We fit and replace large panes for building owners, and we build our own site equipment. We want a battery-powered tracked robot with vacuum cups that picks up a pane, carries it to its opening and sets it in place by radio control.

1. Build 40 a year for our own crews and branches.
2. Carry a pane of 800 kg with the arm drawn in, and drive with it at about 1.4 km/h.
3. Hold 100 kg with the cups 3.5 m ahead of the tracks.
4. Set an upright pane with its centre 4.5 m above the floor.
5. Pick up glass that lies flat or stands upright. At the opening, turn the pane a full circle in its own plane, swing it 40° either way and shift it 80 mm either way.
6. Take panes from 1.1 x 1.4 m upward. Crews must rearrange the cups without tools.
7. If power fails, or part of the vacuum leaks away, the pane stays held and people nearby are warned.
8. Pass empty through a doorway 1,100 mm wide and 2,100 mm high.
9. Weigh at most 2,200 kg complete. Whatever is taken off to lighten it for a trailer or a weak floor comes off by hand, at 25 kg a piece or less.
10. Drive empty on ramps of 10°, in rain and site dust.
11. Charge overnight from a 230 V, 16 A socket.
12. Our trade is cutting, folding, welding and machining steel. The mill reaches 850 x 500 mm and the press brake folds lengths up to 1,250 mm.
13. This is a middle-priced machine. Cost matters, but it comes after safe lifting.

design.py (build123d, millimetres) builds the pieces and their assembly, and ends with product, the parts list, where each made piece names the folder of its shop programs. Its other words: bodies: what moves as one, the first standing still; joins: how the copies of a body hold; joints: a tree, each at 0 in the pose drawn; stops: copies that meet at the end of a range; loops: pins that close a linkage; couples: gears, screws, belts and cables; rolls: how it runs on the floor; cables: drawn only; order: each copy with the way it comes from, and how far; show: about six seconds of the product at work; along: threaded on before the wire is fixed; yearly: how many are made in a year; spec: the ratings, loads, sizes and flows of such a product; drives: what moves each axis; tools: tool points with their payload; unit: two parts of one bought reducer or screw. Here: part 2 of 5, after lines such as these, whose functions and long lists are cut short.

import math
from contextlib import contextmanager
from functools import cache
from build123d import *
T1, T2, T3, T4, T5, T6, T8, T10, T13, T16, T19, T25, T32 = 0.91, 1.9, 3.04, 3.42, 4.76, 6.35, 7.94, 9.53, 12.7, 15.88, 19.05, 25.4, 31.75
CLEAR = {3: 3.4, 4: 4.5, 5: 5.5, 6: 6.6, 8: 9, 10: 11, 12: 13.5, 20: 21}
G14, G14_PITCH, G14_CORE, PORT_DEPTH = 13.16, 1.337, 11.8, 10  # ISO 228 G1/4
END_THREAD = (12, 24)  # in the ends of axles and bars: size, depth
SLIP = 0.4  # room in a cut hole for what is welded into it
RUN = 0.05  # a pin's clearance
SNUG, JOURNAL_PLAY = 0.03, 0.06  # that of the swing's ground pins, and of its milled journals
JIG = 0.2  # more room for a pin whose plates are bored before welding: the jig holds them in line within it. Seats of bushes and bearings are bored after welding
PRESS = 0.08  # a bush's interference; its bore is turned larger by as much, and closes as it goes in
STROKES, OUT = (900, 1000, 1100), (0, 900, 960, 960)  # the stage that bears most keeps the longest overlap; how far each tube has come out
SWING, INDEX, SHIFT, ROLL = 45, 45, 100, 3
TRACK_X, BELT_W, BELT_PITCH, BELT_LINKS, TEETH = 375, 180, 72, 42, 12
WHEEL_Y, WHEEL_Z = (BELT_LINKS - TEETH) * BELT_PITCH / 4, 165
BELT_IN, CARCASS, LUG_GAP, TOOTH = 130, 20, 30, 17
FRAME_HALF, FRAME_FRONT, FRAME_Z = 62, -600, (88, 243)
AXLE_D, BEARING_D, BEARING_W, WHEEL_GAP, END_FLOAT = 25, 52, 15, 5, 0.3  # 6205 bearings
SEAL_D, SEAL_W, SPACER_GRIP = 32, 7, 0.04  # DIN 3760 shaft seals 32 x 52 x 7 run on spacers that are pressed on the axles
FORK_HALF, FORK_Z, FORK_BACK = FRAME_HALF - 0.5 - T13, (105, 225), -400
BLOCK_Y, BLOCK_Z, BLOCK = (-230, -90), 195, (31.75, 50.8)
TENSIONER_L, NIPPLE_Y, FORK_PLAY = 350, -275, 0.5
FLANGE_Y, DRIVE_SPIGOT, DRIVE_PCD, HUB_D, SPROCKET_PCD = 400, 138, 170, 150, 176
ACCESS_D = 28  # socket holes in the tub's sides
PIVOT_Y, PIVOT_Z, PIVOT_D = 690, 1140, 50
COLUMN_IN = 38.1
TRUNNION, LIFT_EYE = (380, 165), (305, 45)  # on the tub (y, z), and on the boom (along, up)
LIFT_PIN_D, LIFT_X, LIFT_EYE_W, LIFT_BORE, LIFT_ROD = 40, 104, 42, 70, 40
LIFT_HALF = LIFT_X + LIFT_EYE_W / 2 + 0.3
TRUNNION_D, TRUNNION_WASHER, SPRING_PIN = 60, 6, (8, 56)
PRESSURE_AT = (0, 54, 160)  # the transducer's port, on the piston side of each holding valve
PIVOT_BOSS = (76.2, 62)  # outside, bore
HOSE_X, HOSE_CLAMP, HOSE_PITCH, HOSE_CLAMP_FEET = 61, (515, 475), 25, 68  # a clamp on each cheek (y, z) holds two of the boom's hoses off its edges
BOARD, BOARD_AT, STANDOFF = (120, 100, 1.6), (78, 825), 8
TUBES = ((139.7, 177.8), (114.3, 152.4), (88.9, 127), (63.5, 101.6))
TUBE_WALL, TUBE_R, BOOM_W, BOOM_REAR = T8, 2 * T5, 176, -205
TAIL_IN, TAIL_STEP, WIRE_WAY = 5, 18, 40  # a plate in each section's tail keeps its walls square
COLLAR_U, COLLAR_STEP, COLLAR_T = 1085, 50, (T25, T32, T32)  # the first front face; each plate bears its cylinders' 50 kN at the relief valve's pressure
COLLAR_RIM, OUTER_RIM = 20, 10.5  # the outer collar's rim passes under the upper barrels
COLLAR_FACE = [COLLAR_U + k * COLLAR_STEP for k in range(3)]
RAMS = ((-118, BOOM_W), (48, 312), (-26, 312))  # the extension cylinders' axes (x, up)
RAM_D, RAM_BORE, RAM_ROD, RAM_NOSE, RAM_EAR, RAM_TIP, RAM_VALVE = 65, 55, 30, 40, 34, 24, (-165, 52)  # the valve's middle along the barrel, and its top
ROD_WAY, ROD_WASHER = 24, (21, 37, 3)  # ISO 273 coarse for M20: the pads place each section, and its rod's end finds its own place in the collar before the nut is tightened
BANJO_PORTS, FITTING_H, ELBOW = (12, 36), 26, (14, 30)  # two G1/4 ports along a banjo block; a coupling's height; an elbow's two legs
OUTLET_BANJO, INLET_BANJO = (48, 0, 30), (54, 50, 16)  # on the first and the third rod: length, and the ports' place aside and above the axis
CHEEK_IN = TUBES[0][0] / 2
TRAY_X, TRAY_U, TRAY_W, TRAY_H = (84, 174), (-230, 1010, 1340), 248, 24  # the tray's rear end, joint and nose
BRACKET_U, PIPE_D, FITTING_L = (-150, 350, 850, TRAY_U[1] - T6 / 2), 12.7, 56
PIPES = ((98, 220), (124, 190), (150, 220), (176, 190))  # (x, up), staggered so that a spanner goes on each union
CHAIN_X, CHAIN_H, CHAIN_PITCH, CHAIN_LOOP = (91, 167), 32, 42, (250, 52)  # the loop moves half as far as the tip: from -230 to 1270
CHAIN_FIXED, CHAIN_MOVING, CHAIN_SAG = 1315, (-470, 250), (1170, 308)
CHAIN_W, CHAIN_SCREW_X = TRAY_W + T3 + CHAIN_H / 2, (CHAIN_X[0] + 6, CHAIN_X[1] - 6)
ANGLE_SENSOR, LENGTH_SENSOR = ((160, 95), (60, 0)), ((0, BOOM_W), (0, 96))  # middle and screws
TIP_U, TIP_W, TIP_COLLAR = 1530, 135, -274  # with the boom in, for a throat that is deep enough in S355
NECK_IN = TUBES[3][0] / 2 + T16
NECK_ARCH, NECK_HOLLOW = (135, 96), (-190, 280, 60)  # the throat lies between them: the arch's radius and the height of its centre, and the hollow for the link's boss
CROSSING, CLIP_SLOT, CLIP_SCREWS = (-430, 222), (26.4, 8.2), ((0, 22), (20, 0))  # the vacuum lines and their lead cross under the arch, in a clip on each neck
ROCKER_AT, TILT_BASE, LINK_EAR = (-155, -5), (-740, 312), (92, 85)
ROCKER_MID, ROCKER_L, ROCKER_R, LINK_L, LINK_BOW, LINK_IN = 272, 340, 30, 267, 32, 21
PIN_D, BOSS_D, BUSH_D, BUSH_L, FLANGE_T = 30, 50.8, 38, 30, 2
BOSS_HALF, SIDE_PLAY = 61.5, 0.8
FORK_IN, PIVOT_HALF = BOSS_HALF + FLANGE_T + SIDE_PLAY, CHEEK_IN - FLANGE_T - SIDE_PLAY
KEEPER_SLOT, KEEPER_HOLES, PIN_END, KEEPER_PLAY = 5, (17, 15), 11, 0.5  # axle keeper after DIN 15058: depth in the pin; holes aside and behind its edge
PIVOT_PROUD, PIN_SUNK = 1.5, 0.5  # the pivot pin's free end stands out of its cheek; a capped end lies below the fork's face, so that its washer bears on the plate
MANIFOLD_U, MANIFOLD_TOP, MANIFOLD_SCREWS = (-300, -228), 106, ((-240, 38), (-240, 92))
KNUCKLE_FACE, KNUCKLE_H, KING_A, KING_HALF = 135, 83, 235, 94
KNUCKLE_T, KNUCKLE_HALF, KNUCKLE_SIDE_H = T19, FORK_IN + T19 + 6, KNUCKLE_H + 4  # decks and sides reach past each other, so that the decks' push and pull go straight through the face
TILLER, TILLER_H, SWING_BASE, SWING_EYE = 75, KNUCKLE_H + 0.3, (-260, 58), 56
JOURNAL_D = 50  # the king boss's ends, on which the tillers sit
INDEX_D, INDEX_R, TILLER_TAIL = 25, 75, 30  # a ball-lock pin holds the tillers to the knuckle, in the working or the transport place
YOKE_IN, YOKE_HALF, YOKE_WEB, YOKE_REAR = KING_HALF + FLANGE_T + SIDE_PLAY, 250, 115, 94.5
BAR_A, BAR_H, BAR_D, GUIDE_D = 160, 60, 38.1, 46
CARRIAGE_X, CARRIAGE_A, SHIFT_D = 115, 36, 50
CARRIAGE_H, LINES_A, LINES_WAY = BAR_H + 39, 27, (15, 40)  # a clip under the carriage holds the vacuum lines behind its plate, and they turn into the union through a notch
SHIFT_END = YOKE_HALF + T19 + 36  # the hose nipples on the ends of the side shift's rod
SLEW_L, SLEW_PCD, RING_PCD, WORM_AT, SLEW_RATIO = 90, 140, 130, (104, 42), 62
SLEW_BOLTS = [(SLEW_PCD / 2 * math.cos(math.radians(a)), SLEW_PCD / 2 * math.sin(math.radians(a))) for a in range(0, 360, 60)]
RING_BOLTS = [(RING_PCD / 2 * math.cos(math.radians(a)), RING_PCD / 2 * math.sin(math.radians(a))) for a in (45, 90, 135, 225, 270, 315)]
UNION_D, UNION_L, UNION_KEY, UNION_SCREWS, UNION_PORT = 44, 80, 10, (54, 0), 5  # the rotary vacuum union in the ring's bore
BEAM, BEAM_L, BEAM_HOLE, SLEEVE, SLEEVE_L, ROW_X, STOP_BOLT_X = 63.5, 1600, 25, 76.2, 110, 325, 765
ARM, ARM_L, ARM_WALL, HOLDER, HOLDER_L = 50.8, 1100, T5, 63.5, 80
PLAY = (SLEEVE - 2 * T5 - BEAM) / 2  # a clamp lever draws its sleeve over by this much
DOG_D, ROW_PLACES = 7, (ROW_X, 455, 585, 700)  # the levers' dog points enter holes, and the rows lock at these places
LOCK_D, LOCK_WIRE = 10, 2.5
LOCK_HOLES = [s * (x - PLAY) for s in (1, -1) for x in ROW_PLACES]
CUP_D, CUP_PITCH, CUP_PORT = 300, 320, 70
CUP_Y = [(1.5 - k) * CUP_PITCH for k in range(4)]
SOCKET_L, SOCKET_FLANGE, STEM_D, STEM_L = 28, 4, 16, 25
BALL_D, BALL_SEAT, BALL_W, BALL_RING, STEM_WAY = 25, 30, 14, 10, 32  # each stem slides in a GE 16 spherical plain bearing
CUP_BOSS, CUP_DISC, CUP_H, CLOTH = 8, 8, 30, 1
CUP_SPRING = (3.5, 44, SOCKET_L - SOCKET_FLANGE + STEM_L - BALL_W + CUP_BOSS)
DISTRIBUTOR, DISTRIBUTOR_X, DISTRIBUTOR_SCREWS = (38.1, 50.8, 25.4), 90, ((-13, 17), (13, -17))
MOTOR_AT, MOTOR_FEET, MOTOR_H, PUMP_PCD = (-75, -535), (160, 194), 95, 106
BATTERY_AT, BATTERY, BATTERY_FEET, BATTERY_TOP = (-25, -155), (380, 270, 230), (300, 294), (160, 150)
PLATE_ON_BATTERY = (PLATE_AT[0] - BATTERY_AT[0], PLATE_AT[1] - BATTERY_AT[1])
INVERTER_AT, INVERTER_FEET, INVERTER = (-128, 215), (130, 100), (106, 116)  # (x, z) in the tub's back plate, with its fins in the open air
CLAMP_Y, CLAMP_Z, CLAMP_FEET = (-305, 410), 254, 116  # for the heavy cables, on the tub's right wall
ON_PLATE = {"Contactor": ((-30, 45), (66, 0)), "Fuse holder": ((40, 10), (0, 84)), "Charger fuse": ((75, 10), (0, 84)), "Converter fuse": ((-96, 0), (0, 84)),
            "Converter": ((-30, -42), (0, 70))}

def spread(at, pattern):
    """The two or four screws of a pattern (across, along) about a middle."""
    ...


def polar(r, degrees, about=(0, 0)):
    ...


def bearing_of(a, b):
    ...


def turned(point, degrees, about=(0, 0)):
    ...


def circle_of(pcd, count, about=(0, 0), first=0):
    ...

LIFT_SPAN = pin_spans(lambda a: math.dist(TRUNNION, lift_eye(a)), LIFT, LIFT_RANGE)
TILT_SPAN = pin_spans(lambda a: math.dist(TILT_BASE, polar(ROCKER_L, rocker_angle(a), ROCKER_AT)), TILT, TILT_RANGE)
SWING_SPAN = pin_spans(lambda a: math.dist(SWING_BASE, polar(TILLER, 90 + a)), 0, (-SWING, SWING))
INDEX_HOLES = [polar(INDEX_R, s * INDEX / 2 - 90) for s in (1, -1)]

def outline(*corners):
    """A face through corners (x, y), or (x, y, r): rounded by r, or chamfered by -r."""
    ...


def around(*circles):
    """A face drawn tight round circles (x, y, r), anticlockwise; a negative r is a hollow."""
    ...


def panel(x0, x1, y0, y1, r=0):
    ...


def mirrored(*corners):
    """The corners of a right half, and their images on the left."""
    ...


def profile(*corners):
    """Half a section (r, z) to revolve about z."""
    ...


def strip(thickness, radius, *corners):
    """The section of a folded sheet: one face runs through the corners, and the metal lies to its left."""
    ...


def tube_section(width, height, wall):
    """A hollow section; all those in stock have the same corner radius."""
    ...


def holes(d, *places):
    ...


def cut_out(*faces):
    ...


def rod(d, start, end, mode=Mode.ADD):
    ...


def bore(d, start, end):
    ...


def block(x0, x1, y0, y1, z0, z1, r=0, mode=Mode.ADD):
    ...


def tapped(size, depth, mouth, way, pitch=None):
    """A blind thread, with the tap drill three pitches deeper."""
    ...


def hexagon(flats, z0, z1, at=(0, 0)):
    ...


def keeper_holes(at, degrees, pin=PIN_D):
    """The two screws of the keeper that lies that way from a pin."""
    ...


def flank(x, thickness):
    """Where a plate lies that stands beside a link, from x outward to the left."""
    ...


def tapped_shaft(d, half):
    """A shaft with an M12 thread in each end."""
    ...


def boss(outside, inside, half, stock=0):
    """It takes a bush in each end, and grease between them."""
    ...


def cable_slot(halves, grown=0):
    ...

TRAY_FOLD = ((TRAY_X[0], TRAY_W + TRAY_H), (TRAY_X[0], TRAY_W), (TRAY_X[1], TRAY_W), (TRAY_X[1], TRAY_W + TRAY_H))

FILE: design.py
def tube_outline(k, grow, radius):
    x, y = TUBES[k][0] / 2 + grow, TUBES[k][1] / 2 + grow
    return panel(-x, x, BOOM_W - y, BOOM_W + y, radius)


def collar_corner(k, side, up):
    """The rim's circle round one corner of tube k."""
    return side * (TUBES[k][0] / 2 - TUBE_R), BOOM_W + up * (TUBES[k][1] / 2 - TUBE_R), TUBE_R + COLLAR_RIM


def collar(k, *faces):
    """The plate round a tube's mouth: it holds the barrel of the next stage's cylinder, and the rod of its own. Its ears flare out to the tube's corners."""
    with BuildPart() as part:
        with BuildSketch():
            add(list(faces))
            holes(RAM_NOSE + 0.6, RAMS[k])
            if k:
                holes(ROD_WAY, RAMS[k - 1])
            cut_out(tube_outline(k, SLIP / 2, TUBE_R))
        extrude(amount=COLLAR_T[k])
    return part.part


def make_outer_collar():
    top, bottom = [(x - 6, y, r) for x, y, r in (collar_corner(0, -1, up) for up in (1, -1))]
    return collar(0, tube_outline(0, OUTER_RIM, 16), around(top, (*RAMS[0], RAM_EAR), bottom))


def make_first_collar():
    """Two hollows pass the chain's tray and the third barrel."""
    hollow = (TRAY_X[0] + 94, TRAY_W, -100)
    return collar(1, around(collar_corner(1, -1, 1), (*RAMS[0], RAM_EAR), collar_corner(1, -1, -1), collar_corner(1, 1, -1), hollow, (*RAMS[1], RAM_EAR), (*RAMS[2], -RAM_D / 2 - 4)))


def make_second_collar():
    return collar(2, around(collar_corner(2, -1, -1), collar_corner(2, 1, -1), (*RAMS[1], RAM_EAR - 6), (*RAMS[2], RAM_EAR), collar_corner(2, -1, 1)))


def make_tip_collar():
    with BuildPart() as part:
        with BuildSketch():
            add(panel(-NECK_IN, NECK_IN, BOOM_W - TUBES[3][1] / 2 - 12, RAMS[2][1] + 24))
            holes(ROD_WAY, RAMS[2])
            cut_out(tube_outline(3, SLIP / 2, TUBE_R))
        extrude(amount=T19)
    return part.part


def make_tip_cap():
    with BuildPart() as part:
        with BuildSketch():
            add(panel(-NECK_IN, NECK_IN, BOOM_W - TUBES[3][1] / 2 - 12, BOOM_W + TUBES[3][1] / 2 + 12))
            holes(10, LENGTH_SENSOR[0])  # vent
        extrude(amount=T10)
    return part.part


def make_boom_cap():
    with BuildPart() as part:
        with BuildSketch():
            add(tube_outline(0, -2, 8))
            holes(WIRE_WAY, LENGTH_SENSOR[0])
            holes(5, *spread(*LENGTH_SENSOR))
        extrude(amount=T6)
    return part.part


def make_boom_cheek():
    with BuildPart() as part:
        with BuildSketch():
            add(around((0, 0, 52), (*LIFT_EYE, 48), (572, 112, 12), (562, 174, 12), (65, 174, 12)))
            holes(PIVOT_D + JIG, (0, 0))
            holes(LIFT_PIN_D + JIG, LIFT_EYE)
            holes(8, *keeper_holes((0, 0), 45, PIVOT_D))
            holes(5, *spread(*ANGLE_SENSOR))
        extrude(amount=T13)
    return part.part


def make_ram_stay():
    x, y = RAMS[0]
    with BuildPart() as part:
        with BuildSketch():
            add(around((x, y, RAM_D / 2 + 10), (-CHEEK_IN, y - 50, 0), (-CHEEK_IN, y + 50, 0)))
            holes(RAM_D + 0.6, (x, y))
            cut_out(panel(x - 19, x + 19, y, y + 60))
        extrude(amount=T8)
    return part.part


def make_vessel_pad():
    with BuildPart() as part:
        with BuildSketch():
            RectangleRounded(40, 40, 4)
            holes(8, (0, 0))
        extrude(amount=T13)
    return part.part


def make_tray_bracket():
    edge, low = PIPES[3][0] + 16, PIPES[3][1] - 16
    with BuildPart() as part:
        with BuildSketch():
            add(outline((CHEEK_IN, low + 24), (PIPES[1][0] - 10, low, 8), (edge, low, 8), (edge, low + 36, 8), (TRAY_X[1] + 4, TRAY_W), (CHEEK_IN, TRAY_W)))
            holes(PIPE_D + 0.8, *PIPES)
        extrude(amount=T6)
    return part.part


def make_chain_tray():
    with BuildPart() as part:
        extrude(Pos(0, 0, TRAY_U[0]) * strip(T3, 4, *TRAY_FOLD), TRAY_U[1] - TRAY_U[0])
        with BuildSketch(flank(TRAY_X[1] - T3, T3)):  # the hose guide's eye
            add(around((-10, TRAY_W + TRAY_H + 14, 20), (-34, TRAY_W + TRAY_H - 2, 0), (14, TRAY_W + TRAY_H - 2, 0)))
            holes(22, (-10, TRAY_W + TRAY_H + 14))
        extrude(amount=T3)
    return part.part


def make_tray_nose():
    """The tray is longer than the brake, and is joined on a bracket."""
    with BuildPart() as part:
        extrude(Pos(0, 0, TRAY_U[1]) * strip(T3, 4, *TRAY_FOLD), TRAY_U[2] - TRAY_U[1])
        for x in CHAIN_SCREW_X:
            bore(CLEAR[6], (x, TRAY_W - 1, CHAIN_FIXED), (x, TRAY_W + 5, CHAIN_FIXED))
    return part.part


def make_boom_pipe():
    with BuildPart() as part:
        with BuildSketch():
            Circle(PIPE_D / 2)
            holes(PIPE_D - 3, (0, 0))
        extrude(amount=BRACKET_U[2] + T6 - BRACKET_U[0] + 30)
    return part.part


def make_chain_arm():
    with BuildPart() as part:
        with BuildSketch():
            add(outline((NECK_IN + T13, -40), (CHAIN_X[1] + 4, -25, 8), (CHAIN_X[1] + 4, 25, 8), (NECK_IN + T13, 40)))
            holes(CLEAR[6], *[(x, 0) for x in CHAIN_SCREW_X])
        extrude(amount=T6)
    return part.part


# ---------------------------------------------------------------- pins and bushes


def flanged_bush(inside, outside, length, room=JIG):
    r, inside = (outside + PRESS) / 2, inside + PRESS + room
    with BuildPart() as part:
        revolve(profile((inside / 2, -length), (r, -length, -0.6), (r, 0), (outside / 2 + 4, 0), (outside / 2 + 4, FLANGE_T), (inside / 2, FLANGE_T, -0.5)), Axis.Z)
    return part.part


def make_pivot_bush():
    return flanged_bush(PIVOT_D, PIVOT_BOSS[1], 40)


def make_link_bush():
    return flanged_bush(PIN_D, BUSH_D, BUSH_L)


def make_king_bush():
    return flanged_bush(PIN_D, BUSH_D, BUSH_L, 0)


def make_guide_bush():
    return flanged_bush(BAR_D, GUIDE_D, 28)


def kept_pin(d, half, play=RUN, proud=-PIN_SUNK):
    """A pin through plates whose outer faces lie at -half and half. One keeper holds it; the threads take a cap, and a puller."""
    r, ends = (d - play) / 2, (-half - proud, half + PIN_END)
    with BuildPart() as part:
        revolve(profile((0, ends[0]), (r, ends[0], -1), (r, ends[1], -1), (0, ends[1])), Axis.Z)
        with Locations((d - KEEPER_SLOT, 0, half + T5 / 2)):
            Box(d, 2 * d, T5 + KEEPER_PLAY, mode=Mode.SUBTRACT)
        for end in ends:
            tapped(*END_THREAD, (0, 0, end), (0, 0, -end))
    return part.part


def make_pivot_pin():
    return kept_pin(PIVOT_D, CHEEK_IN + T13, proud=PIVOT_PROUD)


def make_link_pin():
    return kept_pin(PIN_D, FORK_IN + KNUCKLE_T)


def make_rocker_pin():
    return kept_pin(PIN_D, FORK_IN + T13)


def make_tilt_base_pin():
    return kept_pin(PIN_D, NECK_IN + T13)


def make_kingpin():
    return kept_pin(PIN_D, YOKE_IN + T13, SNUG)


def make_keeper():
    aside, behind = KEEPER_HOLES
    with BuildPart() as part:
        with BuildSketch():
            add(panel(0, behind + 10, -aside - 10, aside + 10, 3))
            holes(CLEAR[8], (behind, aside), (behind, -aside))
        extrude(amount=T5)
    return part.part


def make_lift_pin():
    return tapped_shaft(LIFT_PIN_D - RUN, LIFT_HALF)


def make_clevis_pin():
    """It joins the swing rod to the tillers, and is shut in between the yoke's plates."""
    r, half = (PIN_D - SNUG) / 2, TILLER_H + T13
    with BuildPart() as part:
        revolve(profile((0, -half), (r, -half, -1), (r, half, -1), (0, half)), Axis.Z)
    return part.part


# ---------------------------------------------------------------- tip, tilt linkage and head


def make_swan_neck():
    """Its horn carries the tilt cylinder, on a throat 96 deep."""
    rear, (arch, spring), (x, y, hollow) = TIP_COLLAR - 6, NECK_ARCH, NECK_HOLLOW
    with BuildPart() as part:
        with BuildSketch():
            add(around((0, 0, 42), (x, y, -hollow), (-332, 245, 84), (*TILT_BASE, 42), (rear - arch, spring, -arch), (rear + 12, -22, 12), (*ROCKER_AT, 42)))
            holes(BOSS_D + SLIP, (0, 0), ROCKER_AT)
            holes(PIN_D + JIG, TILT_BASE)
            holes(8, *keeper_holes(TILT_BASE, 0), *MANIFOLD_SCREWS)
            holes(5, *[(CROSSING[0] + u, CROSSING[1] + w) for u, w in spread(*CLIP_SCREWS)])
        extrude(amount=T13)
    return part.part


def make_link_boss():
    return boss(BOSS_D, BUSH_D, BOSS_HALF)


def make_king_boss():
    """Its bore and its two journals are cut after welding."""
    with BuildPart() as part:
        add(boss(BOSS_D, BUSH_D, KING_HALF))
        for z in (TILLER_H, -TILLER_H - T13):
            add(Pos(0, 0, z) * Solid.revolve(Plane.XZ * panel((JOURNAL_D - JOURNAL_PLAY) / 2, BOSS_D, 0, T13), 360, Axis.Z), mode=Mode.SUBTRACT)
    return part.part


ROCKER_PINS = (((0, 0), 0), ((ROCKER_MID, 0), 180), ((ROCKER_L, 0), 180))  # each pin, and the way its keeper lies
KNUCKLE_PINS = (((0, 0), 0), (LINK_EAR, -90))


def pin_holes(pins):
    for at, way in pins:
        holes(PIN_D + JIG, at)
        holes(8, *keeper_holes(at, way))


def make_rocker():
    with BuildPart() as part:
        with BuildSketch():
            belly = (ROCKER_MID, 0, ROCKER_R + 7)
            add(around((0, 0, ROCKER_R), belly, (ROCKER_L, 0, ROCKER_R), belly))
            pin_holes(ROCKER_PINS)
        extrude(amount=T13)
    return part.part


def make_link_plate():
    with BuildPart() as part:
        with BuildSketch():
            SlotArc(Edge.make_three_point_arc((0, 0), (LINK_L / 2, LINK_BOW), (LINK_L, 0)), 48)
            with Locations((0, 0), (LINK_L, 0)):
                Circle(35)
            holes(BOSS_D + SLIP, (0, 0), (LINK_L, 0))
        extrude(amount=T19)
    return part.part


def make_knuckle_side():
    with BuildPart() as part:
        with BuildSketch():
            add(around((0, 0, 42), (KNUCKLE_FACE, -KNUCKLE_SIDE_H, 0), (KNUCKLE_FACE, KNUCKLE_SIDE_H, 0), (*LINK_EAR, 31)))
            pin_holes(KNUCKLE_PINS)
        extrude(amount=KNUCKLE_T)
    return part.part


def make_knuckle_face():
    """Its horns stop the tillers' tails where the index pin goes in."""
    x, a = INDEX_HOLES[0]
    horn = x + math.sqrt((TILLER_TAIL + 0.1) ** 2 - (KNUCKLE_FACE + T10 - KING_A - a) ** 2)
    with BuildPart() as part:
        with BuildSketch():
            RectangleRounded(2 * KNUCKLE_HALF, 2 * (KNUCKLE_H + 10), 5)
            cut_out(*[panel(-horn, horn, *sorted((s * KNUCKLE_H, s * 2 * KNUCKLE_H))) for s in (1, -1)])
        extrude(amount=T10)
    return part.part


def make_knuckle_deck():
    back = KNUCKLE_FACE + T10 - KING_A
    with BuildPart() as part:
        with BuildSketch():
            add(around((-KNUCKLE_HALF, back, 0), (KNUCKLE_HALF, back, 0), (0, 0, 42)))
            holes(BOSS_D + SLIP, (0, 0))
            holes(INDEX_D, *INDEX_HOLES)
        extrude(amount=KNUCKLE_T)
    return part.part


def make_tiller():
    """It turns on the king boss when the index pin is out."""
    with BuildPart() as part:
        with BuildSketch():
            add(around((0, 0, 46), (*INDEX_HOLES[0], TILLER_TAIL), (0, 0, 46), (0, TILLER, 31)))
            holes(JOURNAL_D, (0, 0))
            holes(PIN_D, (0, TILLER))
            holes(INDEX_D, INDEX_HOLES[0])
        extrude(amount=T13)
    return part.part


def make_yoke_plate():
    """Its left side is hollowed, to pass the knuckle in the transport place."""
    edge, horn, front, tip = YOKE_HALF + T19 + 6, YOKE_HALF - 6, BAR_A + 16, BAR_A + 36
    with BuildPart() as part:
        with BuildSketch():
            add(around((0, 0, 50), (125, YOKE_REAR - 42, -42), (edge - 6, YOKE_REAR + 6, 6), (edge, tip, 0), (-edge, tip, 0), (*SWING_BASE, 38)))
            cut_out(panel(-horn, horn, front, tip + 20, 10))
            holes(PIN_D, (0, 0), SWING_BASE)
            holes(8, *keeper_holes((0, 0), -90), *keeper_holes(SWING_BASE, 0))
            holes(28, *mirrored(*[(x, BAR_A - 10) for x in (215, 170, 125)]))
            holes(44, (-190, 72), (-128, 62))
        extrude(amount=T13)
    return part.part


def make_yoke_web():
    with BuildPart() as part:
        with BuildSketch():
            Rectangle(2 * YOKE_HALF, 2 * YOKE_IN)
            cut_out(*[panel(x - 80, x + 80, -25, 25, 25) for x in (-125, 125)])
        extrude(amount=T8)
    return part.part


def make_yoke_end():
    """The side shift's rod comes into its slot with the carriage."""
    with BuildPart() as part:
        with BuildSketch():
            add(panel(YOKE_WEB - 15, BAR_A + 31, -YOKE_IN, YOKE_IN))
            holes(BAR_D + JIG, (BAR_A, BAR_H), (BAR_A, -BAR_H))
            with Locations((BAR_A + 25, 0)):
                SlotCenterToCenter(50, CLEAR[20], mode=Mode.SUBTRACT)
        extrude(amount=T19)
    return part.part


def make_guide_bar():
    return tapped_shaft(BAR_D, YOKE_HALF + T19)


def make_carriage_cheek():
    high = BAR_H + 33
    with BuildPart() as part:
        with BuildSketch():
            add(outline((-33, -high, 30), (CARRIAGE_A, -high), (CARRIAGE_A, high), (-33, high, 30)))
            holes(GUIDE_D, (0, BAR_H), (0, -BAR_H))
            holes(SHIFT_D + 0.6, (0, 0))
        extrude(amount=T19)
    return part.part


CARRIAGE_CLIP = Location(Plane((0, -CARRIAGE_H, LINES_A - CARRIAGE_A), x_dir=(1, 0, 0), z_dir=(0, -1, 0)))
CARRIAGE_CLIP_SCREWS = [(CARRIAGE_CLIP * Pos(*at)).position for at in spread(*CLIP_SCREWS)]
CLIP_THREAD = (5, 9)

def make_carriage_plate():
    with BuildPart() as part:
        with BuildSketch():
            RectangleRounded(2 * (CARRIAGE_X + T19 + 6), 2 * CARRIAGE_H, 8)
            holes(CLEAR[12], *SLEW_BOLTS)
            holes(UNION_D + 2, (0, 0))
            cut_out(panel(-UNION_KEY / 2 - 2, UNION_KEY / 2 + 2, 0, 36, 3))  # for the union's key
            cut_out(panel(-LINES_WAY[0], LINES_WAY[0], -LINES_WAY[1], 0, 6))
        extrude(amount=T19)
        for at in CARRIAGE_CLIP_SCREWS:
            tapped(*CLIP_THREAD, at, (0, 1, 0))
    return part.part


# ---------------------------------------------------------------- cup frame


def make_hub_plate():
    with BuildPart() as part:
        with BuildSketch():
            Circle(RING_PCD / 2 + 20)
            holes(CLEAR[12], *RING_BOLTS)
            holes(BEAM_HOLE + 3, (0, 0))
            holes(5, *spread((0, 0), UNION_SCREWS))
        extrude(amount=T13)
    return part.part


def make_beam():
    with BuildPart() as part:
        extrude(Plane.YZ * tube_section(BEAM, BEAM, T5), BEAM_L / 2, both=True)
        bore(BEAM_HOLE, (0, 0, -BEAM), (0, 0, BEAM))  # the vacuum hoses come through on the axis
        for x in LOCK_HOLES:
            bore(DOG_D + 0.5, (x, 0, 0), (x, 0, -BEAM))
            bore(LOCK_D + 0.5, (x, -BEAM, 0), (x, BEAM, 0))
        for s in (1, -1):
            bore(CLEAR[8], (s * STOP_BOLT_X, -BEAM, 0), (s * STOP_BOLT_X, BEAM, 0))
            for x, y in DISTRIBUTOR_SCREWS:
                bore(5, (s * DISTRIBUTOR_X + x, y, 0), (s * DISTRIBUTOR_X + x, y, BEAM))
    return part.part


def make_arm_sleeve():
    with BuildPart() as part:
        extrude(Plane.YZ * tube_section(SLEEVE, SLEEVE, T5), SLEEVE_L / 2, both=True)
        bore(CLEAR[10], (0, 0, 0), (0, 0, -SLEEVE))
        bore(LOCK_D + 0.5, (0, -SLEEVE, PLAY), (0, SLEEVE, PLAY))
    return part.part


def make_cross_arm():
    with BuildPart() as part:
        extrude(Plane.XZ * tube_section(ARM, ARM, ARM_WALL), ARM_L / 2, both=True)
        for y in CUP_Y:
            bore(DOG_D + 0.5, (-ARM, y, 0), (ARM, y, 0))
    return part.part


def make_cup_holder():
    with BuildPart() as part:
        extrude(Plane.XZ * tube_section(HOLDER, HOLDER, T5), HOLDER_L / 2, both=True)
        bore(STEM_WAY, (0, 0, -HOLDER), (0, 0, HOLDER))  # bearing and stem go in through both walls
        bore(CLEAR[10], (0, 0, 0), (HOLDER, 0, 0))
    return part.part


def make_stem_socket():
    seat, barrel, way, race, lip = CUP_SPRING[1] / 2, 17.5, BALL_SEAT / 2 + 0.5, (BALL_SEAT - 0.04) / 2, SOCKET_L - (BALL_W - BALL_RING) / 2
    with BuildPart() as part:
        revolve(profile((way, 0), (seat, 0), (seat, SOCKET_FLANGE), (barrel, SOCKET_FLANGE), (barrel, SOCKET_L, -1), (13, SOCKET_L), (13, lip), (race, lip), (race, lip - BALL_RING - 1), (way, lip - BALL_RING - 2)), Axis.Z)
    return part.part


def coil_spring(wire, outside, length):
    with BuildPart() as part:
        revolve(profile((outside / 2 - wire, 0), (outside / 2, 0), (outside / 2, length), (outside / 2 - wire, length)), Axis.Z)
    return part.part


def make_cup_spring():
    return coil_spring(*CUP_SPRING)


CUP_RIM = ((0, CUP_H), (CUP_D / 2, CUP_H), (CUP_D / 2, CUP_H - 9), (CUP_D / 2 - 11, CUP_BOSS), (CUP_D / 2 - 28, CUP_BOSS))


def make_cup_cover():
    with BuildPart() as part:
        revolve(Plane.XZ * strip(CLOTH, 3, *CUP_RIM), Axis.Z)
    return part.part


DISTRIBUTOR_PORTS = [((s * DISTRIBUTOR[0] / 2, 0, DISTRIBUTOR[2] / 2), (s, 0, 0)) for s in (1, -1)] + [((0, s * DISTRIBUTOR[1] / 2, DISTRIBUTOR[2] / 2), (0, s, 0)) for s in (1, -1)]
DISTRIBUTOR_INLET = ((0, 0, DISTRIBUTOR[2]), (0, 0, 1))


def make_distributor():
    w, h, deep = DISTRIBUTOR
    with BuildPart() as part:
        extrude(panel(-w / 2, w / 2, -h / 2, h / 2), deep)
        for at, way in [*DISTRIBUTOR_PORTS, DISTRIBUTOR_INLET]:
            bore(G14_CORE, at, (0, 0, deep / 2))
            bore(G14, at, Vector(at) - Vector(way) * PORT_DEPTH)
        for x, y in DISTRIBUTOR_SCREWS:
            bore(CLEAR[5], (x, y, 0), (x, y, deep))
    return part.part


# ---------------------------------------------------------------- standard parts, to their catalogue sizes

HEX_HEAD = {6: (10, 4), 8: (13, 5.3), 10: (16, 6.4), 12: (18, 7.5)}  # across flats, height
SOCKET_HEAD = {3: (5.6, 2.4, 2), 5: (8.5, 5, 4), 6: (10, 6, 5), 8: (13, 8, 6), 12: (18, 12, 10)}  # diameter, height, key
BUTTON_HEAD = {5: (9.5, 2.75, 3), 6: (10.5, 3.3, 4), 10: (17.5, 5.5, 6)}
WASHER_T = 1.6  # ISO 7093 M6
NUT = {8: (13, 6.8, 9.2), 20: (30, 18, 24)}  # across flats, height, height over the nylon ring


def key_socket(flats, top, depth):
    add(Solid.extrude(Pos(0, 0, top) * outline(*circle_of(flats / math.cos(math.pi / 6), 6)), (0, 0, -depth)), mode=Mode.SUBTRACT)


@cache
def screw(name):
    """A screw by its standard's name, such as ISO4017 M12x25."""
    kind, size = name.split()
    d, length = map(int, size[1:].split("x"))
    shank = ((0, -length), (d / 2, -length, -0.1 * min(d, 6)))
    with BuildPart() as part:
        if kind == "ISO4017":
            revolve(profile(*shank, (d / 2, 0), (0, 0)), Axis.Z)
            hexagon(HEX_HEAD[d][0], 0, HEX_HEAD[d][1])
        elif kind == "ISO10642":
            revolve(profile(*shank, (d / 2, -0.62 * d), (1.12 * d, 0), (0, 0)), Axis.Z)
            key_socket(2 * d / 3, 0, d / 3)
        elif kind == "ISO7380":
            head, high, key = BUTTON_HEAD[d]
            revolve(profile(*shank, (d / 2, 0), (head / 2, 0), (head / 2, 0.15 * high), (0.38 * head, 0.65 * high), (0.22 * head, high), (0, high)), Axis.Z)
            key_socket(key, high, 0.6 * high)
        else:
            head, high, key = SOCKET_HEAD[d]
            revolve(profile(*shank, (d / 2, 0), (head / 2, 0), (head / 2, high, -0.08 * d), (0, high)), Axis.Z)
            key_socket(key, high, 0.55 * high)
    return part.part


def nut(d, nylon=False):
    flats, high, ring = NUT[d]
    with BuildPart() as part:
        hexagon(flats, 0, high)
        if nylon:
            rod(0.9 * flats, (0, 0, high), (0, 0, ring))
        bore(d, (0, 0, 0), (0, 0, ring))
    return part.part


def ring(inside, outside, high):
    return coil_spring((outside - inside) / 2, outside, high)


def slotted_nut(inside, outside, high):
    """A KM lock nut, DIN 981."""
    with BuildPart() as part:
        add(ring(inside, outside, high))
        with PolarLocations(outside / 2, 4):
            Box(4, 5, 3 * high, mode=Mode.SUBTRACT)
    return part.part


def spring_clip(shaft, wire):
    """DIN 11024: its straight leg goes through the shaft along x, and its waved leg snaps round it."""
    r, eye, neck = (shaft + wire) / 2 + 0.02, 3 * wire, 1.5 * wire
    waves = [(*polar(r + neck + 0.2, a), -neck) for a in (50, 130)]
    corners = ((-r - 3 * wire, 0, 0), (r + 7 * wire, eye, eye), waves[0], (0, 0, r), waves[1], (-r - 3 * wire, 0.8 * r + wire, 0))
    path = Wire(around(*corners).edges().sort_by(lambda edge: edge.center().X)[1:])
    with BuildPart() as part:
        with BuildSketch(Plane(path @ 0, z_dir=path % 0)):
            Circle(wire / 2)
        sweep(path=path)
    return part.part


def ringed_pin(d, grip, wire):
    """Its head lies on z = 0; a clip goes through it beyond the grip."""
    r, hole = d / 2, -grip - wire / 2 - 0.2
    with BuildPart() as part:
        revolve(profile((0, hole - 2 * wire), (r, hole - 2 * wire, -1.5), (r, 0), (r + 4, 0), (r + 4, 6, -1), (0, 6)), Axis.Z)
        bore(wire + 0.5, (-d, 0, hole), (d, 0, hole))
        with Locations(Pos(0, 0, 18) * Rot(90, 0, 0)):
            Torus(15, 2)
    return part.part


def ball_lock_pin(d, grip):
    """Its head lies on z = 0. Two balls beyond the grip lock it until the button is pressed; they are drawn pressed in"""
    r, end = d / 2, -grip - 14
    with BuildPart() as part:
        revolve(profile((0, end), (r, end, -2), (r, 0), (r + 5, 0), (r + 5, 6, -1), (r - 2, 10), (r - 2, 26), (r + 9, 30), (r + 9, 36, -1.5), (7, 36), (7, 44, -1), (0, 44)), Axis.Z)
        for s in (1, -1):
            bore(8, (s * (r - 1.5), 0, -grip - 4), (s * d, 0, -grip - 4))
    return part.part


def spring_pin():
    d, long = SPRING_PIN
    with BuildPart() as part:
        revolve(profile((d / 2 - 1.5, -long / 2), (d / 2 + 0.02, -long / 2, -0.8), (d / 2 + 0.02, long / 2, -0.8), (d / 2 - 1.5, long / 2)), Axis.Z)
        block(0, d, -0.5, 0.5, -long, long, mode=Mode.SUBTRACT)
    return part.part


def blanking_plug():
    """Its bead snaps behind the tub's wall."""
    r, behind = ACCESS_D / 2 - 0.1, -T6 - 0.2
    with BuildPart() as part:
        revolve(profile((0, 0), (r - 1.2, 0), (r - 1.2, behind - 3), (r - 0.4, behind - 3), (r + 0.5, behind - 0.5), (r, behind), (r, 0), (r + 3, 0), (r + 2, 1.5), (0, 1.5)), Axis.Z)
    return part.part


def wheel_seal():
    inner, outer = SEAL_D / 2, BEARING_D / 2
    with BuildPart() as part:
        revolve(profile((inner, 1), (inner + 3, 0.5), (inner + 3, SEAL_W - 2), (outer - 2, SEAL_W - 2), (outer - 2, 0), (outer, 0), (outer, SEAL_W), (inner + 1, SEAL_W), (inner, SEAL_W - 2)), Axis.Z)
    return part.part


def ball_inner():
    with BuildPart() as part:
        Sphere(BALL_D / 2 - 0.02)
        Box(BALL_D, BALL_D, BALL_W, mode=Mode.INTERSECT)
        Cylinder(STEM_D / 2, BALL_W, mode=Mode.SUBTRACT)
    return part.part


def ball_outer():
    with BuildPart() as part:
        Cylinder(BALL_SEAT / 2, BALL_RING)
        Sphere(BALL_D / 2 + 0.02, mode=Mode.SUBTRACT)
    return part.part


def tensioner():
    """Grease drives its ram, which screws into the fork at z = 0; its barrel bears on the first block."""
    shoulder, nipple = FORK_BACK - BLOCK_Y[0] + BLOCK[0] / 2, FORK_BACK - NIPPLE_Y
    with BuildPart() as part:
        revolve(profile((0, -TENSIONER_L), (10, -TENSIONER_L, -0.6), (10, shoulder), (28, shoulder, -2), (28, -62, -2), (15, -62), (15, -T19), (10, -T19), (10, 0, -0.6), (0, 0)), Axis.Z)
        rod(8, (0, 0, nipple), (50, 0, nipple))
    return part.part


def grease_nipple():
    """DIN 71412 A, M6."""
    with BuildPart() as part:
        revolve(profile((0, -5.5), (3, -5.5), (3, 3), (2.2, 5), (3.25, 7), (2, 9.5), (0, 9.5)), Axis.Z)
        hexagon(7, 0, 3)
    return part.part


def weld_nut(d, flats, high):
    with BuildPart() as part:
        hexagon(flats, 0, high)
        bore(d, (0, 0, 0), (0, 0, high))
    return part.part


def eye_bolt():
    with BuildPart() as part:
        revolve(profile((0, -13), (3, -13, -0.5), (3, 0), (8.5, 0), (8.5, 4), (5, 7), (0, 7)), Axis.Z)
        with Locations(Pos(0, 0, 16) * Rot(90, 0, 0)):
            Torus(11, 3)
    return part.part


def clamp_lever():
    with BuildPart() as part:
        revolve(profile((0, -25), (DOG_D / 2, -25, -0.5), (DOG_D / 2, -20), (5, -20), (5, 0), (9, 0), (9, 12), (11.5, 14), (11.5, 38, 4), (0, 38)), Axis.Z)
        extrude(Plane.XZ * outline((0, 22), (40, 31), (84, 56, 3), (80, 63, 3), (36, 43), (0, 36)), 6, both=True)
    return part.part


def cable_clamp():
    with BuildPart() as part:
        footed((CLAMP_FEET, 0), 5, 6, (0, 0))
        block(-52, 52, -10, 10, 0, 19, 2)
        for low, high in ((-49, -13), (5, 43)):
            block(low, high, -11, 11, 3.5, 14.5, mode=Mode.SUBTRACT)
    return part.part


def hose_clamp():
    high = HOSE_X - COLUMN_IN - T10
    with BuildPart() as part:
        footed((HOSE_CLAMP_FEET, 0), 5, 6, (0, 0))
        block(-HOSE_PITCH, HOSE_PITCH, -10, 10, 0, high + 10, 2)
        for x, _ in spread((0, 0), (HOSE_PITCH, 0)):
            bore(13.2, (x, -10, high), (x, 10, high))
    return part.part


def line_clip():
    long, high = CLIP_SLOT
    with BuildPart() as part:
        with BuildSketch():
            add(panel(-long / 2 - 4, long / 2 + 4, -high / 2 - 2, CLIP_SCREWS[0][1] + 7, 5))
            SlotOverall(long, high, mode=Mode.SUBTRACT)
            holes(CLEAR[5], *spread(*CLIP_SCREWS))
        extrude(amount=6)
    return part.part


def shoulder_screw():
    with BuildPart() as part:
        revolve(profile((0, -STEM_L - 16), (6, -STEM_L - 16, -0.6), (6, -STEM_L), ((STEM_D - RUN) / 2, -STEM_L), ((STEM_D - RUN) / 2, 0), (12, 0), (12, 11, -1), (0, 11)), Axis.Z)
        key_socket(8, 11, 6)
    return part.part


def tube_plug(size, wall):
    inner = size / 2 - wall + 0.04
    with BuildPart() as part:
        block(-size / 2, size / 2, -size / 2, size / 2, 0, 4, 2 * wall)
        block(-inner, inner, -inner, inner, -14, 0, wall)
        block(3 - inner, inner - 3, 3 - inner, inner - 3, -14, 0, 2, Mode.SUBTRACT)
    return part.part


def board_spacer():
    with BuildPart() as part:
        hexagon(5.5, 0, STANDOFF)
        rod(3, (0, 0, -6), (0, 0, 0))
        bore(3, (0, 0, STANDOFF - 6), (0, 0, STANDOFF))
    return part.part


def oblong_grommet(halves, wall, collar):
    with BuildPart() as part:
        extrude(cable_slot(halves, 2), collar)
        extrude(cable_slot(halves), -wall - 2)
        extrude(cable_slot(halves, -3), 20, both=True, mode=Mode.SUBTRACT)
    return part.part


def beam_grommet():
    r = BEAM_HOLE / 2
    with BuildPart() as part:
        revolve(profile((r - 2.5, -BEAM), (r, -BEAM, -1), (r, 0), (r + 3, 0), (r + 3, 2, 1), (r - 2.5, 2, 1)), Axis.Z)
    return part.part


def earth_lug():
    return ring(6.4, 12, WASHER_T)


def hood_washer():
    return ring(6.4, 18, WASHER_T)


def pipe_union():
    """SAE J514 flareless, for 1/2 inch tube."""
    with BuildPart() as part:
        hexagon(22.2, 0, 20)
        rod(19, (0, 0, 20), (0, 0, FITTING_L))
        hexagon(20.6, 24, 31)
        hexagon(22.2, 36, FITTING_L - 2)
        bore(PIPE_D, (0, 0, 0), (0, 0, 15))
        bore(9.7, (0, 0, 0), (0, 0, FITTING_L))
    return part.part


def stud_coupling():
    """ISO 8434-1, with a G1/4 stud."""
    with BuildPart() as part:
        rod(G14, (0, 0, -PORT_DEPTH), (0, 0, FITTING_H))
        hexagon(19, 0, 7)
        hexagon(17, FITTING_H - 15, FITTING_H)
        bore(7, (0, 0, -PORT_DEPTH), (0, 0, FITTING_H))
    return part.part


def stud_elbow():
    """ISO 8434-1, adjustable, with a G1/4 stud; its nut points along x."""
    out, leg = ELBOW
    with BuildPart() as part:
        rod(G14, (0, 0, -PORT_DEPTH), (0, 0, out + 7))
        hexagon(19, 0, 5)
        rod(12, (0, 0, out), (leg, 0, out))
        extrude(Plane.YZ.offset(leg - 15) * outline(*circle_of(17 / math.cos(math.pi / 6), 6, (0, out))), 15)
        bore(7, (0, 0, -PORT_DEPTH), (0, 0, out + 4))
        bore(6, (0, 0, out), (leg, 0, out))
    return part.part


def quick_coupling():
    with BuildPart() as part:
        rod(G14, (0, 0, -6), (0, 0, 30))
        hexagon(17, 0, 6)
        rod(16, (0, 0, 12), (0, 0, 24))
        bore(6, (0, 0, -6), (0, 0, 30))
    return part.part


def cup_elbow():
    with BuildPart() as part:
        rod(G14, (0, 0, -6), (0, 0, 22))
        hexagon(17, 0, 6)
        rod(11, (0, 0, 15), (20, 0, 15))
        bore(6, (0, 0, -6), (0, 0, 19))
        bore(5, (0, 0, 15), (20, 0, 15))
    return part.part


# ---------------------------------------------------------------- bought units


def cup_disc():
    with BuildPart() as part:
        revolve(profile((0, 0), (16, 0), (16, CUP_BOSS), (CUP_D / 2 - 24, CUP_BOSS), (CUP_D / 2 - 24, CUP_BOSS + CUP_DISC), (16, CUP_BOSS + CUP_DISC), (16, 22), (0, 22)), Axis.Z)
        bore(12, (0, 0, 0), (0, 0, 19))
        bore(G14, (-CUP_PORT, 0, 0), (-CUP_PORT, 0, CUP_H))
    return part.part


def cup_pad():
    rim, back = CUP_D / 2 - 24, CUP_BOSS + CUP_DISC
    with BuildPart() as part:
        revolve(profile((16, back), (rim, back), (rim, CUP_BOSS), (*CUP_RIM[3], 3), (*CUP_RIM[2], 3), (*CUP_RIM[1], 3), (CUP_D / 2 - 8, CUP_H), (rim + 6, 24), (rim + 4, 26), (rim + 1, 26), (rim - 2, 22), (16, 22)), Axis.Z)
        bore(8, (-CUP_PORT, 0, 0), (-CUP_PORT, 0, CUP_H))
    return part.part


def belt_station(s):
    """A place s along the belt from the top of the sprocket, in the plane (y, z): its x runs along the belt, and its y outward from the wheel's middle."""
    arc, run = TEETH * BELT_PITCH / 2, 2 * WHEEL_Y
    half, s = divmod(s, arc + run)
    return Rot(0, 0, 180 * half) * (Pos(WHEEL_Y, 0) * Rot(0, 0, -180 * s / arc) if s < arc else Pos(WHEEL_Y - s + arc, 0) * Rot(0, 0, 180))


def rubber_track():
    back, half, arc = BELT_IN + CARCASS, BELT_W / 2, TEETH * BELT_PITCH / 2
    bar = [Plane.XZ.offset(-r) * outline((-w, 13), (w, 13), (w + 20, edge), (20 - w, edge)) for r, w, edge in ((back - 6.5, 21, half - 0.5), (WHEEL_Z, 15, half - 5))]
    flat = Solid.make_loft([f.outer_wire() for f in bar], True)
    bent = flat & Solid.make_cylinder(WHEEL_Z - 0.2, BELT_W)
    lug = Solid.extrude(Pos(0, 0, LUG_GAP / 2) * outline(*mirrored((7, BELT_IN - 21), (15, BELT_IN + 3))), (0, 0, 18))
    window = Solid.make_box(40, 40, 22, Plane((-20, BELT_IN - 10, -11)))
    steps = [k * BELT_PITCH / 2 for k in range(2 * BELT_LINKS)]
    treads = [bent if 0 < s % (arc + 2 * WHEEL_Y) < arc else flat for s in steps]
    with BuildPart() as part:
        with BuildSketch():
            SlotCenterToCenter(2 * WHEEL_Y, 2 * back)
            SlotCenterToCenter(2 * WHEEL_Y, 2 * BELT_IN, mode=Mode.SUBTRACT)
        extrude(amount=half, both=True)
        add([belt_station(s) * window for s in steps[::2]], mode=Mode.SUBTRACT)
        add([belt_station(s) * (tread.mirror(Plane.XY) if k % 2 else tread) for k, (s, tread) in enumerate(zip(steps, treads))])
        add([belt_station(s) * shape for s in steps[1::2] for shape in (lug, lug.mirror(Plane.XY))])
    return part.part


def travel_motor():
    """The fixed part of a final drive: motor, brake and spindle; z points outboard from the track frame's inner face."""
    with BuildPart() as part:
        revolve(profile((0, -62), (DRIVE_SPIGOT / 2, -62, -8), (DRIVE_SPIGOT / 2, 0), (96, 0), (96, 16), (52, 16), (52, 112), (0, 112)), Axis.Z)
        for x, y in circle_of(DRIVE_PCD, 6):
            bore(10, (x, y, 0), (x, y, 16))
        for at in ((-16, 0), (16, 0), (0, 22), (0, -22)):  # two working ports; of the two case drains the upper is used
            hexagon(19, -70, -62, at)
    return part.part


def travel_hub():
    seat = FRAME_HALF - T19 / 2
    with BuildPart() as part:
        revolve(profile((52.05, 16.1), (HUB_D / 2, 16.1), (HUB_D / 2, seat - 14), (100, seat - 14), (100, seat), (HUB_D / 2, seat), (HUB_D / 2, 124, -4), (58, 124), (56, 128), (0, 128), (0, 112.1), (52.05, 112.1)), Axis.Z)
        for x, y in circle_of(SPROCKET_PCD, 6):
            bore(10, (x, y, seat - 14), (x, y, seat))
        for at in circle_of(64, 2):
            hexagon(14, 128, 132, at)
    return part.part


def pin_eye(outside, pin, width, z):
    rod(outside, (-width / 2, 0, z), (width / 2, 0, z))
    bore(pin, (-width, 0, z), (width, 0, z))


def barrel(outside, piston, shaft, body, room, eye, valve):
    """A cylinder's barrel, from its base pin along z, with its holding valve."""
    with BuildPart() as part:
        revolve(profile((0, body[0]), (outside / 2, body[0], -2), (outside / 2, body[1], -2), (0, body[1])), Axis.Z)
        rod(min(eye[2] - 2, 40), (0, 0, 0), (0, 0, body[0]))
        block(*valve, 3)
        pin_eye(*eye, 0)
        bore(piston, (0, 0, room[0]), (0, 0, room[1]))
        bore(shaft + 0.1, (0, 0, room[0]), (0, 0, body[1]))
    return part.part


def piston_rod(piston, shaft, start, thick, end, eye=None):
    """Piston and rod as they lie in the shut cylinder."""
    with BuildPart() as part:
        rod(piston - 0.1, (0, 0, start), (0, 0, start + thick))
        rod(shaft, (0, 0, start), (0, 0, end))
        if eye:
            pin_eye(*eye, end)
    return part.part


def stroke_room(span, start, thick):
    return start, start + thick + span[2] - span[0] + 0.2


LIFT_CHROME = 557  # where the chromed rod ends in its black head


def lift_barrel():
    """Its long rod guide stands above the cowl."""
    x, y, top = PRESSURE_AT
    with BuildPart() as part:
        add(barrel(80, LIFT_BORE, LIFT_ROD, (34, 445), stroke_room(LIFT_SPAN, 42, 32), (60, LIFT_PIN_D, LIFT_EYE_W), (-22, 22, 36, 68, 90, top)))
        revolve(profile((LIFT_ROD / 2 + 0.05, 445), (30, 445), (30, 505, -2), (LIFT_ROD / 2 + 0.05, 505)), Axis.Z)
        bore(G14, PRESSURE_AT, (x, y, top - 14))
    return part.part


def pressure_sensor():
    with BuildPart() as part:
        rod(G14, (0, 0, -12), (0, 0, 0))
        hexagon(22, 0, 9)
        rod(21, (0, 0, 9), (0, 0, 42))
        rod(14, (0, 0, 42), (0, 0, 56))
    return part.part


def lift_rod():
    return piston_rod(LIFT_BORE, LIFT_ROD, 42.1, 32, LIFT_CHROME)


def lift_rod_head():
    with BuildPart() as part:
        rod(LIFT_ROD, (0, 0, LIFT_CHROME), (0, 0, LIFT_SPAN[0]))
        pin_eye(60, LIFT_PIN_D, LIFT_EYE_W, LIFT_SPAN[0])
    return part.part


TILT_FLOOR, TILT_VALVE = 26, 270  # from the base pin: the bore's floor, and the holding valve


def tilt_barrel():
    """With the rod right out, piston and gland still guide it over three of its diameters."""
    return barrel(90, 80, 35, (10, 485), stroke_room(TILT_SPAN, TILT_FLOOR, 32), (50, PIN_D, 2 * (NECK_IN - SIDE_PLAY)), (-26, 26, 40, 88, TILT_VALVE, TILT_VALVE + 90))


def tilt_rod():
    return piston_rod(80, 35, TILT_FLOOR + 0.1, 32, TILT_SPAN[0], (50, PIN_D, 2 * (FORK_IN - SIDE_PLAY)))


def swing_barrel():
    return barrel(90, 80, 30, (24, SWING_SPAN[0] - SWING_EYE / 2 - 2), stroke_room(SWING_SPAN, 35, 18), (SWING_EYE, PIN_D, 2 * (YOKE_IN - SIDE_PLAY)), (-62, -40, -16, 16, 60, 120))


def swing_rod():
    return piston_rod(80, 30, 35.1, 18, SWING_SPAN[0], (SWING_EYE, PIN_D, 2 * KNUCKLE_H))


def extension_barrel(k):
    """Its nose goes through a collar, whose rear face lies at z = 0. The third has its holding valve in the banjo block on its rod."""
    floor, nose, (valve, top) = -STROKES[k] - 68.2, COLLAR_T[k] + 11, RAM_VALVE
    with BuildPart() as part:
        revolve(profile((0, floor - 16), (RAM_D / 2, floor - 16, -2), (RAM_D / 2, 0), (RAM_NOSE / 2, 0), (RAM_NOSE / 2, nose), (0, nose)), Axis.Z)
        if k < 2:
            block(-18, 18, 27, top, valve - 35, valve + 35, 3)
        bore(RAM_BORE, (0, 0, floor), (0, 0, -28))
        bore(RAM_ROD + 0.1, (0, 0, floor), (0, 0, nose))
    return part.part


def rod_end(k):
    """From its barrel's shoulder: a rod's shoulder, its banjo block if it has one, and its nut's seat."""
    collars = [face - COLLAR_FACE[k] + COLLAR_T[k] for face in (*COLLAR_FACE, TIP_U + TIP_COLLAR)]
    if k == 2:
        return collars[3] - INLET_BANJO[0], collars[3] - INLET_BANJO[0], collars[3] + T19
    face = collars[k + 1]
    return (face - COLLAR_T[k + 1], None, face) if k else (face - COLLAR_T[k + 1], face, face + OUTLET_BANJO[0])


def extension_rod(k):
    """Where it has a banjo block, two oil ways lead there from the two sides of its piston."""
    start, (shoulder, banjo, nut_seat) = -STROKES[k] - 68.1, rod_end(k)
    with BuildPart() as part:
        add(piston_rod(RAM_BORE, RAM_ROD, start, 40, shoulder))
        rod(20, (0, 0, shoulder), (0, 0, nut_seat + RAM_TIP))
        if banjo:
            for s, inner, port in zip((1, -1), (start, start + 44), BANJO_PORTS):
                bore(5.5, (4 * s, 0, inner), (4 * s, 0, banjo + port + 3))
                bore(5, (4 * s, 0, banjo + port), (RAM_ROD * s, 0, banjo + port))
            bore(5, (-4, 0, start + 47), (-RAM_ROD, 0, start + 47))
    return part.part


def banjo_block(long, aside, top):
    """The rod's nut clamps it on the rod's end. Each port leads to a groove of its own round the rod; the seals between them are left out"""
    with BuildPart() as part:
        block(-16, aside + 16, -16, top, 0, long, 4)
        bore(20.05, (0, 0, 0), (0, 0, long))
        for z in BANJO_PORTS:
            bore(25, (0, 0, z - 4), (0, 0, z + 4))
            bore(G14, (aside, top, z), (aside, top - PORT_DEPTH - 3, z))
            bore(7, (aside, top, z), (aside, -4, z))
            bore(6, (aside, 0, z), (-1, 0, z))
    return part.part


def shift_barrel():
    face, end = CARRIAGE_X + T19, CARRIAGE_X + T19 + 11
    with BuildPart() as part:
        revolve(profile((12.55, -end), (32, -end), (32, -face), (SHIFT_D / 2, -face), (SHIFT_D / 2, end), (12.55, end)), Axis.Z)
        bore(40, (0, 0, -SHIFT - 17.1), (0, 0, SHIFT + 17.1))
        bore(31, (0, 0, -SHIFT - 25), (0, 0, SHIFT + 25))
    return part.part


def shift_rod():
    """Oil comes in at a nipple on each end, and leaves beside the piston."""
    with BuildPart() as part:
        for d, half in ((39.9, 17), (25, YOKE_HALF - 2), (20, SHIFT_END - 14), (14, SHIFT_END)):
            Cylinder(d / 2, 2 * half)
        for s in (1, -1):
            bore(6, (0, 0, s * SHIFT_END), (0, 0, s * 18))
            bore(5, (-13, 0, s * 21.5), (13, 0, s * 21.5))
    return part.part


def slew_housing():
    y, z = WORM_AT
    with BuildPart() as part:
        revolve(profile((30, 0), (96, 0, -3), (96, 78, -5), (30, 78)), Axis.Z)
        rod(72, (96, y, z), (-88, y, z))
        rod(80, (-82, y, z), (-94, y, z))
        bore(160.2, (0, 0, 22), (0, 0, 62))
        bore(156.2, (0, 0, 22), (0, 0, 78))
        bore(46.2, (96, y, z), (-80, y, z))
        for at in SLEW_BOLTS:
            bore(12, (*at, 0), (*at, 20))
    return part.part


def slew_ring():
    with BuildPart() as part:
        revolve(profile((35, 22.1), (80, 22.1), (80, 61.9), (78, 61.9), (78, SLEW_L), (35, SLEW_L)), Axis.Z)
        for at in RING_BOLTS:
            bore(12, (*at, SLEW_L - 22), (*at, SLEW_L))
    return part.part


def slew_motor():
    """The orbital motor that the slewing drive is sold with."""
    y, z = WORM_AT
    with BuildPart() as part:
        extrude(Plane.YZ.offset(96) * around((y, z, 39), (y + 45, z, 10)), 12)
        rod(76, (108, y, z), (215, y, z))
        block(112, 160, y + 30, y + 48, z - 26, z + 26, 3)
        bore(25.1, (96, y, z), (190, y, z))
    return part.part


def slew_worm():
    with BuildPart() as part:
        rod(46, (0, 0, -79.9), (0, 0, 95.9))
        rod(25, (0, 0, 0), (0, 0, 189.9))
    return part.part


def union_body():
    """The rotary union hangs from the hub plate at z = 0; its key lies in the carriage plate."""
    with BuildPart() as part:
        rod(UNION_D, (0, 0, -UNION_L), (0, 0, -14))
        block(-UNION_KEY / 2, UNION_KEY / 2, 18, 28, -SLEW_L - 14, 10 - UNION_L, 1)
        bore(26.1, (0, 0, 14 - UNION_L), (0, 0, 0))
        bore(34.1, (0, 0, -30.1), (0, 0, -21.9))
        for s in (1, -1):
            bore(8, (s * UNION_PORT, 0, -UNION_L), (s * UNION_PORT, 0, 10 - UNION_L))
    return part.part


def union_shaft():
    with BuildPart() as part:
        rod(26, (0, 0, 14.1 - UNION_L), (0, 0, 0))
        rod(34, (0, 0, -30), (0, 0, -22))  # its bearing, which carries the body
        rod(66, (0, 0, -6), (0, 0, 0))
        for at in spread((0, 0), UNION_SCREWS):
            bore(CLEAR[5], (*at, -6), (*at, 0))
        for s in (1, -1):
            bore(8, (s * UNION_PORT, 0, -12), (s * UNION_PORT, 0, 0))
    return part.part


@cache
def chain_line():
    """The middle of the energy chain (along, up), from its fixed end round the loop to the tip."""
    u, r = CHAIN_LOOP
    end = (OUT[3] + TIP_U + CHAIN_MOVING[0] - 22, TIP_W + CHAIN_MOVING[1])
    return Wire([Edge.make_line((CHAIN_FIXED - 22, CHAIN_W), (u, CHAIN_W)), Edge.make_three_point_arc((u, CHAIN_W), (u - r, CHAIN_W + r), (u, CHAIN_W + 2 * r)),
                 Edge.make_spline([(u, CHAIN_W + 2 * r), CHAIN_SAG, end], [(1, 0, 0), (1, 0, 0), (1, 0, 0)])])


def chain_pins():
    """Its pins, in two lists: those that stay with the boom, and those that go with the tip."""
    count = round(chain_line().length / CHAIN_PITCH)
    pins = [tuple(chain_line().position_at(k / count))[:2] for k in range(count + 1)]
    lowest = min(range(count), key=lambda k: math.dist(pins[k], CHAIN_SAG))
    return pins[: lowest + 1], pins[lowest:]


def chain_run(pins, bracket):
    """Links from pin to pin, and the end bracket that lies ahead of one pin."""
    half, (u, w) = CHAIN_H / 2, bracket
    links = [(a, bearing_of(a, b), math.dist(a, b)) for a, b in zip(pins, pins[1:])]
    edge = lambda side: [turned((along, side * out), way, at) for at, way, long in links for along, out in ((5, half - 7), (8, half), (long - 8, half), (long - 5, half - 7))]
    with BuildPart() as part:
        with BuildSketch(*[flank(x, 6) for x in (CHAIN_X[0], CHAIN_X[1] - 6)]):
            add(outline(pins[0], *edge(1), pins[-1], *reversed(edge(-1))))
            holes(12, *[polar(long / 2, way, at) for at, way, long in links])
        extrude(amount=6)
        with BuildSketch(flank(CHAIN_X[0] + 6, CHAIN_X[1] - CHAIN_X[0] - 12)):
            with Locations(*[Pos(*at) * Rot(0, 0, way) * Pos(long / 2, s * (half - 2.5)) for at, way, long in links for s in (1, -1)]):
                Rectangle(18, 3)
        extrude(amount=CHAIN_X[1] - CHAIN_X[0] - 12)
        for x in CHAIN_SCREW_X:
            block(x - 6, x + 6, w - half, w + half, u - 6, u + 40)
            bore(6, (x, w - half, u + 22), (x, w + half, u + 22))
    return part.part


def chain_loop():
    return chain_run(chain_pins()[0], chain_pins()[0][0])


def chain_end():
    return chain_run(chain_pins()[1], chain_pins()[1][-1])

def footed(pattern, size, thick, margin):
    """The foot plate of a unit, with its screw holes."""
    x, y = (max(p / 2 + 10, m / 2) for p, m in zip(pattern, margin))
    block(-x, x, -y, y, 0, thick, 5)
    for at in spread((0, 0), pattern):
        bore(CLEAR[size], (*at, 0), (*at, thick))


def studs(z, *places):
    for at in places:
        rod(16, (*at, z), (*at, z + 8))
        rod(8, (*at, z), (*at, z + 18))


def pump_motor():
    with BuildPart() as part:
        footed(MOTOR_FEET, 8, 8, (0, 0))
        block(-80, 80, -50, 50, 8, 40)
        rod(160, (-130, 0, MOTOR_H), (130, 0, MOTOR_H))
        for x in range(-110, 111, 22):
            rod(168, (x - 4, 0, MOTOR_H), (x + 4, 0, MOTOR_H))
        block(-60, 40, -25, 25, MOTOR_H + 60, MOTOR_H + 92, 5)
        studs(MOTOR_H + 92, (-40, 0), (-10, 0), (20, 0))
        for y in (-PUMP_PCD / 2, PUMP_PCD / 2):
            bore(10, (130, y, MOTOR_H), (115, y, MOTOR_H))
    return part.part


def gear_pump():
    """On the SAE A two-bolt flange."""
    with BuildPart() as part:
        rod(130, (130, 0, MOTOR_H), (140, 0, MOTOR_H))
        block(140, 245, -40, 40, MOTOR_H - 48, MOTOR_H + 48, 6)
        for y in (-PUMP_PCD / 2, PUMP_PCD / 2):
            bore(CLEAR[10], (130, y, MOTOR_H), (140, y, MOTOR_H))
        hexagon(24, MOTOR_H + 48, MOTOR_H + 66, (205, 0))
        rod(30, (245, 0, MOTOR_H + 10), (288, 0, MOTOR_H + 10))
        rod(25, (273, 0, MOTOR_H + 10), (273, 45, MOTOR_H + 10))
    return part.part


def battery():
    x, y, high = BATTERY[0] / 2, BATTERY[1] / 2, BATTERY[2]
    with BuildPart() as part:
        footed(BATTERY_FEET, 8, 8, (0, 0))
        block(-x, x, -y, y, 0, high, 10)
        studs(high, (-120, 105), (120, 105))
        block(-15, 15, 95, 115, high, high + 14, 3)
        for at in spread(PLATE_ON_BATTERY, BATTERY_TOP):
            bore(6, (*at, high - 12), (*at, high))
    return part.part


def inverter():
    x, y = (size / 2 for size in INVERTER)
    with BuildPart() as part:
        footed(INVERTER_FEET, 5, 6, (0, 140))
        block(-x, x, -y, y, 6, 50, 6)
        studs(50, (-30, -38), (0, -38), (30, -38), (-30, 38), (30, 38))
        block(-14, 14, -8, 8, 50, 62, 2)
        with GridLocations(7, 0, 16, 1):
            Box(2, 140, 70, align=(Align.CENTER, Align.CENTER, Align.MAX))
    return part.part


def inverter_fan():
    """92 mm, behind its finger guard."""
    with BuildPart() as part:
        block(-46, 46, -46, 46, -95, -70, 5)
        bore(88, (0, 0, -93), (0, 0, -70))
        rod(36, (0, 0, -94), (0, 0, -72))
        with Locations((0, 0, -94)), PolarLocations(31, 16):
            Box(22, 5, 2, mode=Mode.SUBTRACT)
    return part.part


def contactor():
    with BuildPart() as part:
        footed(ON_PLATE["Contactor"][1], 5, 6, (0, 34))
        rod(52, (0, 0, 0), (0, 0, 50))
        studs(50, (-13, 0), (13, 0))
    return part.part
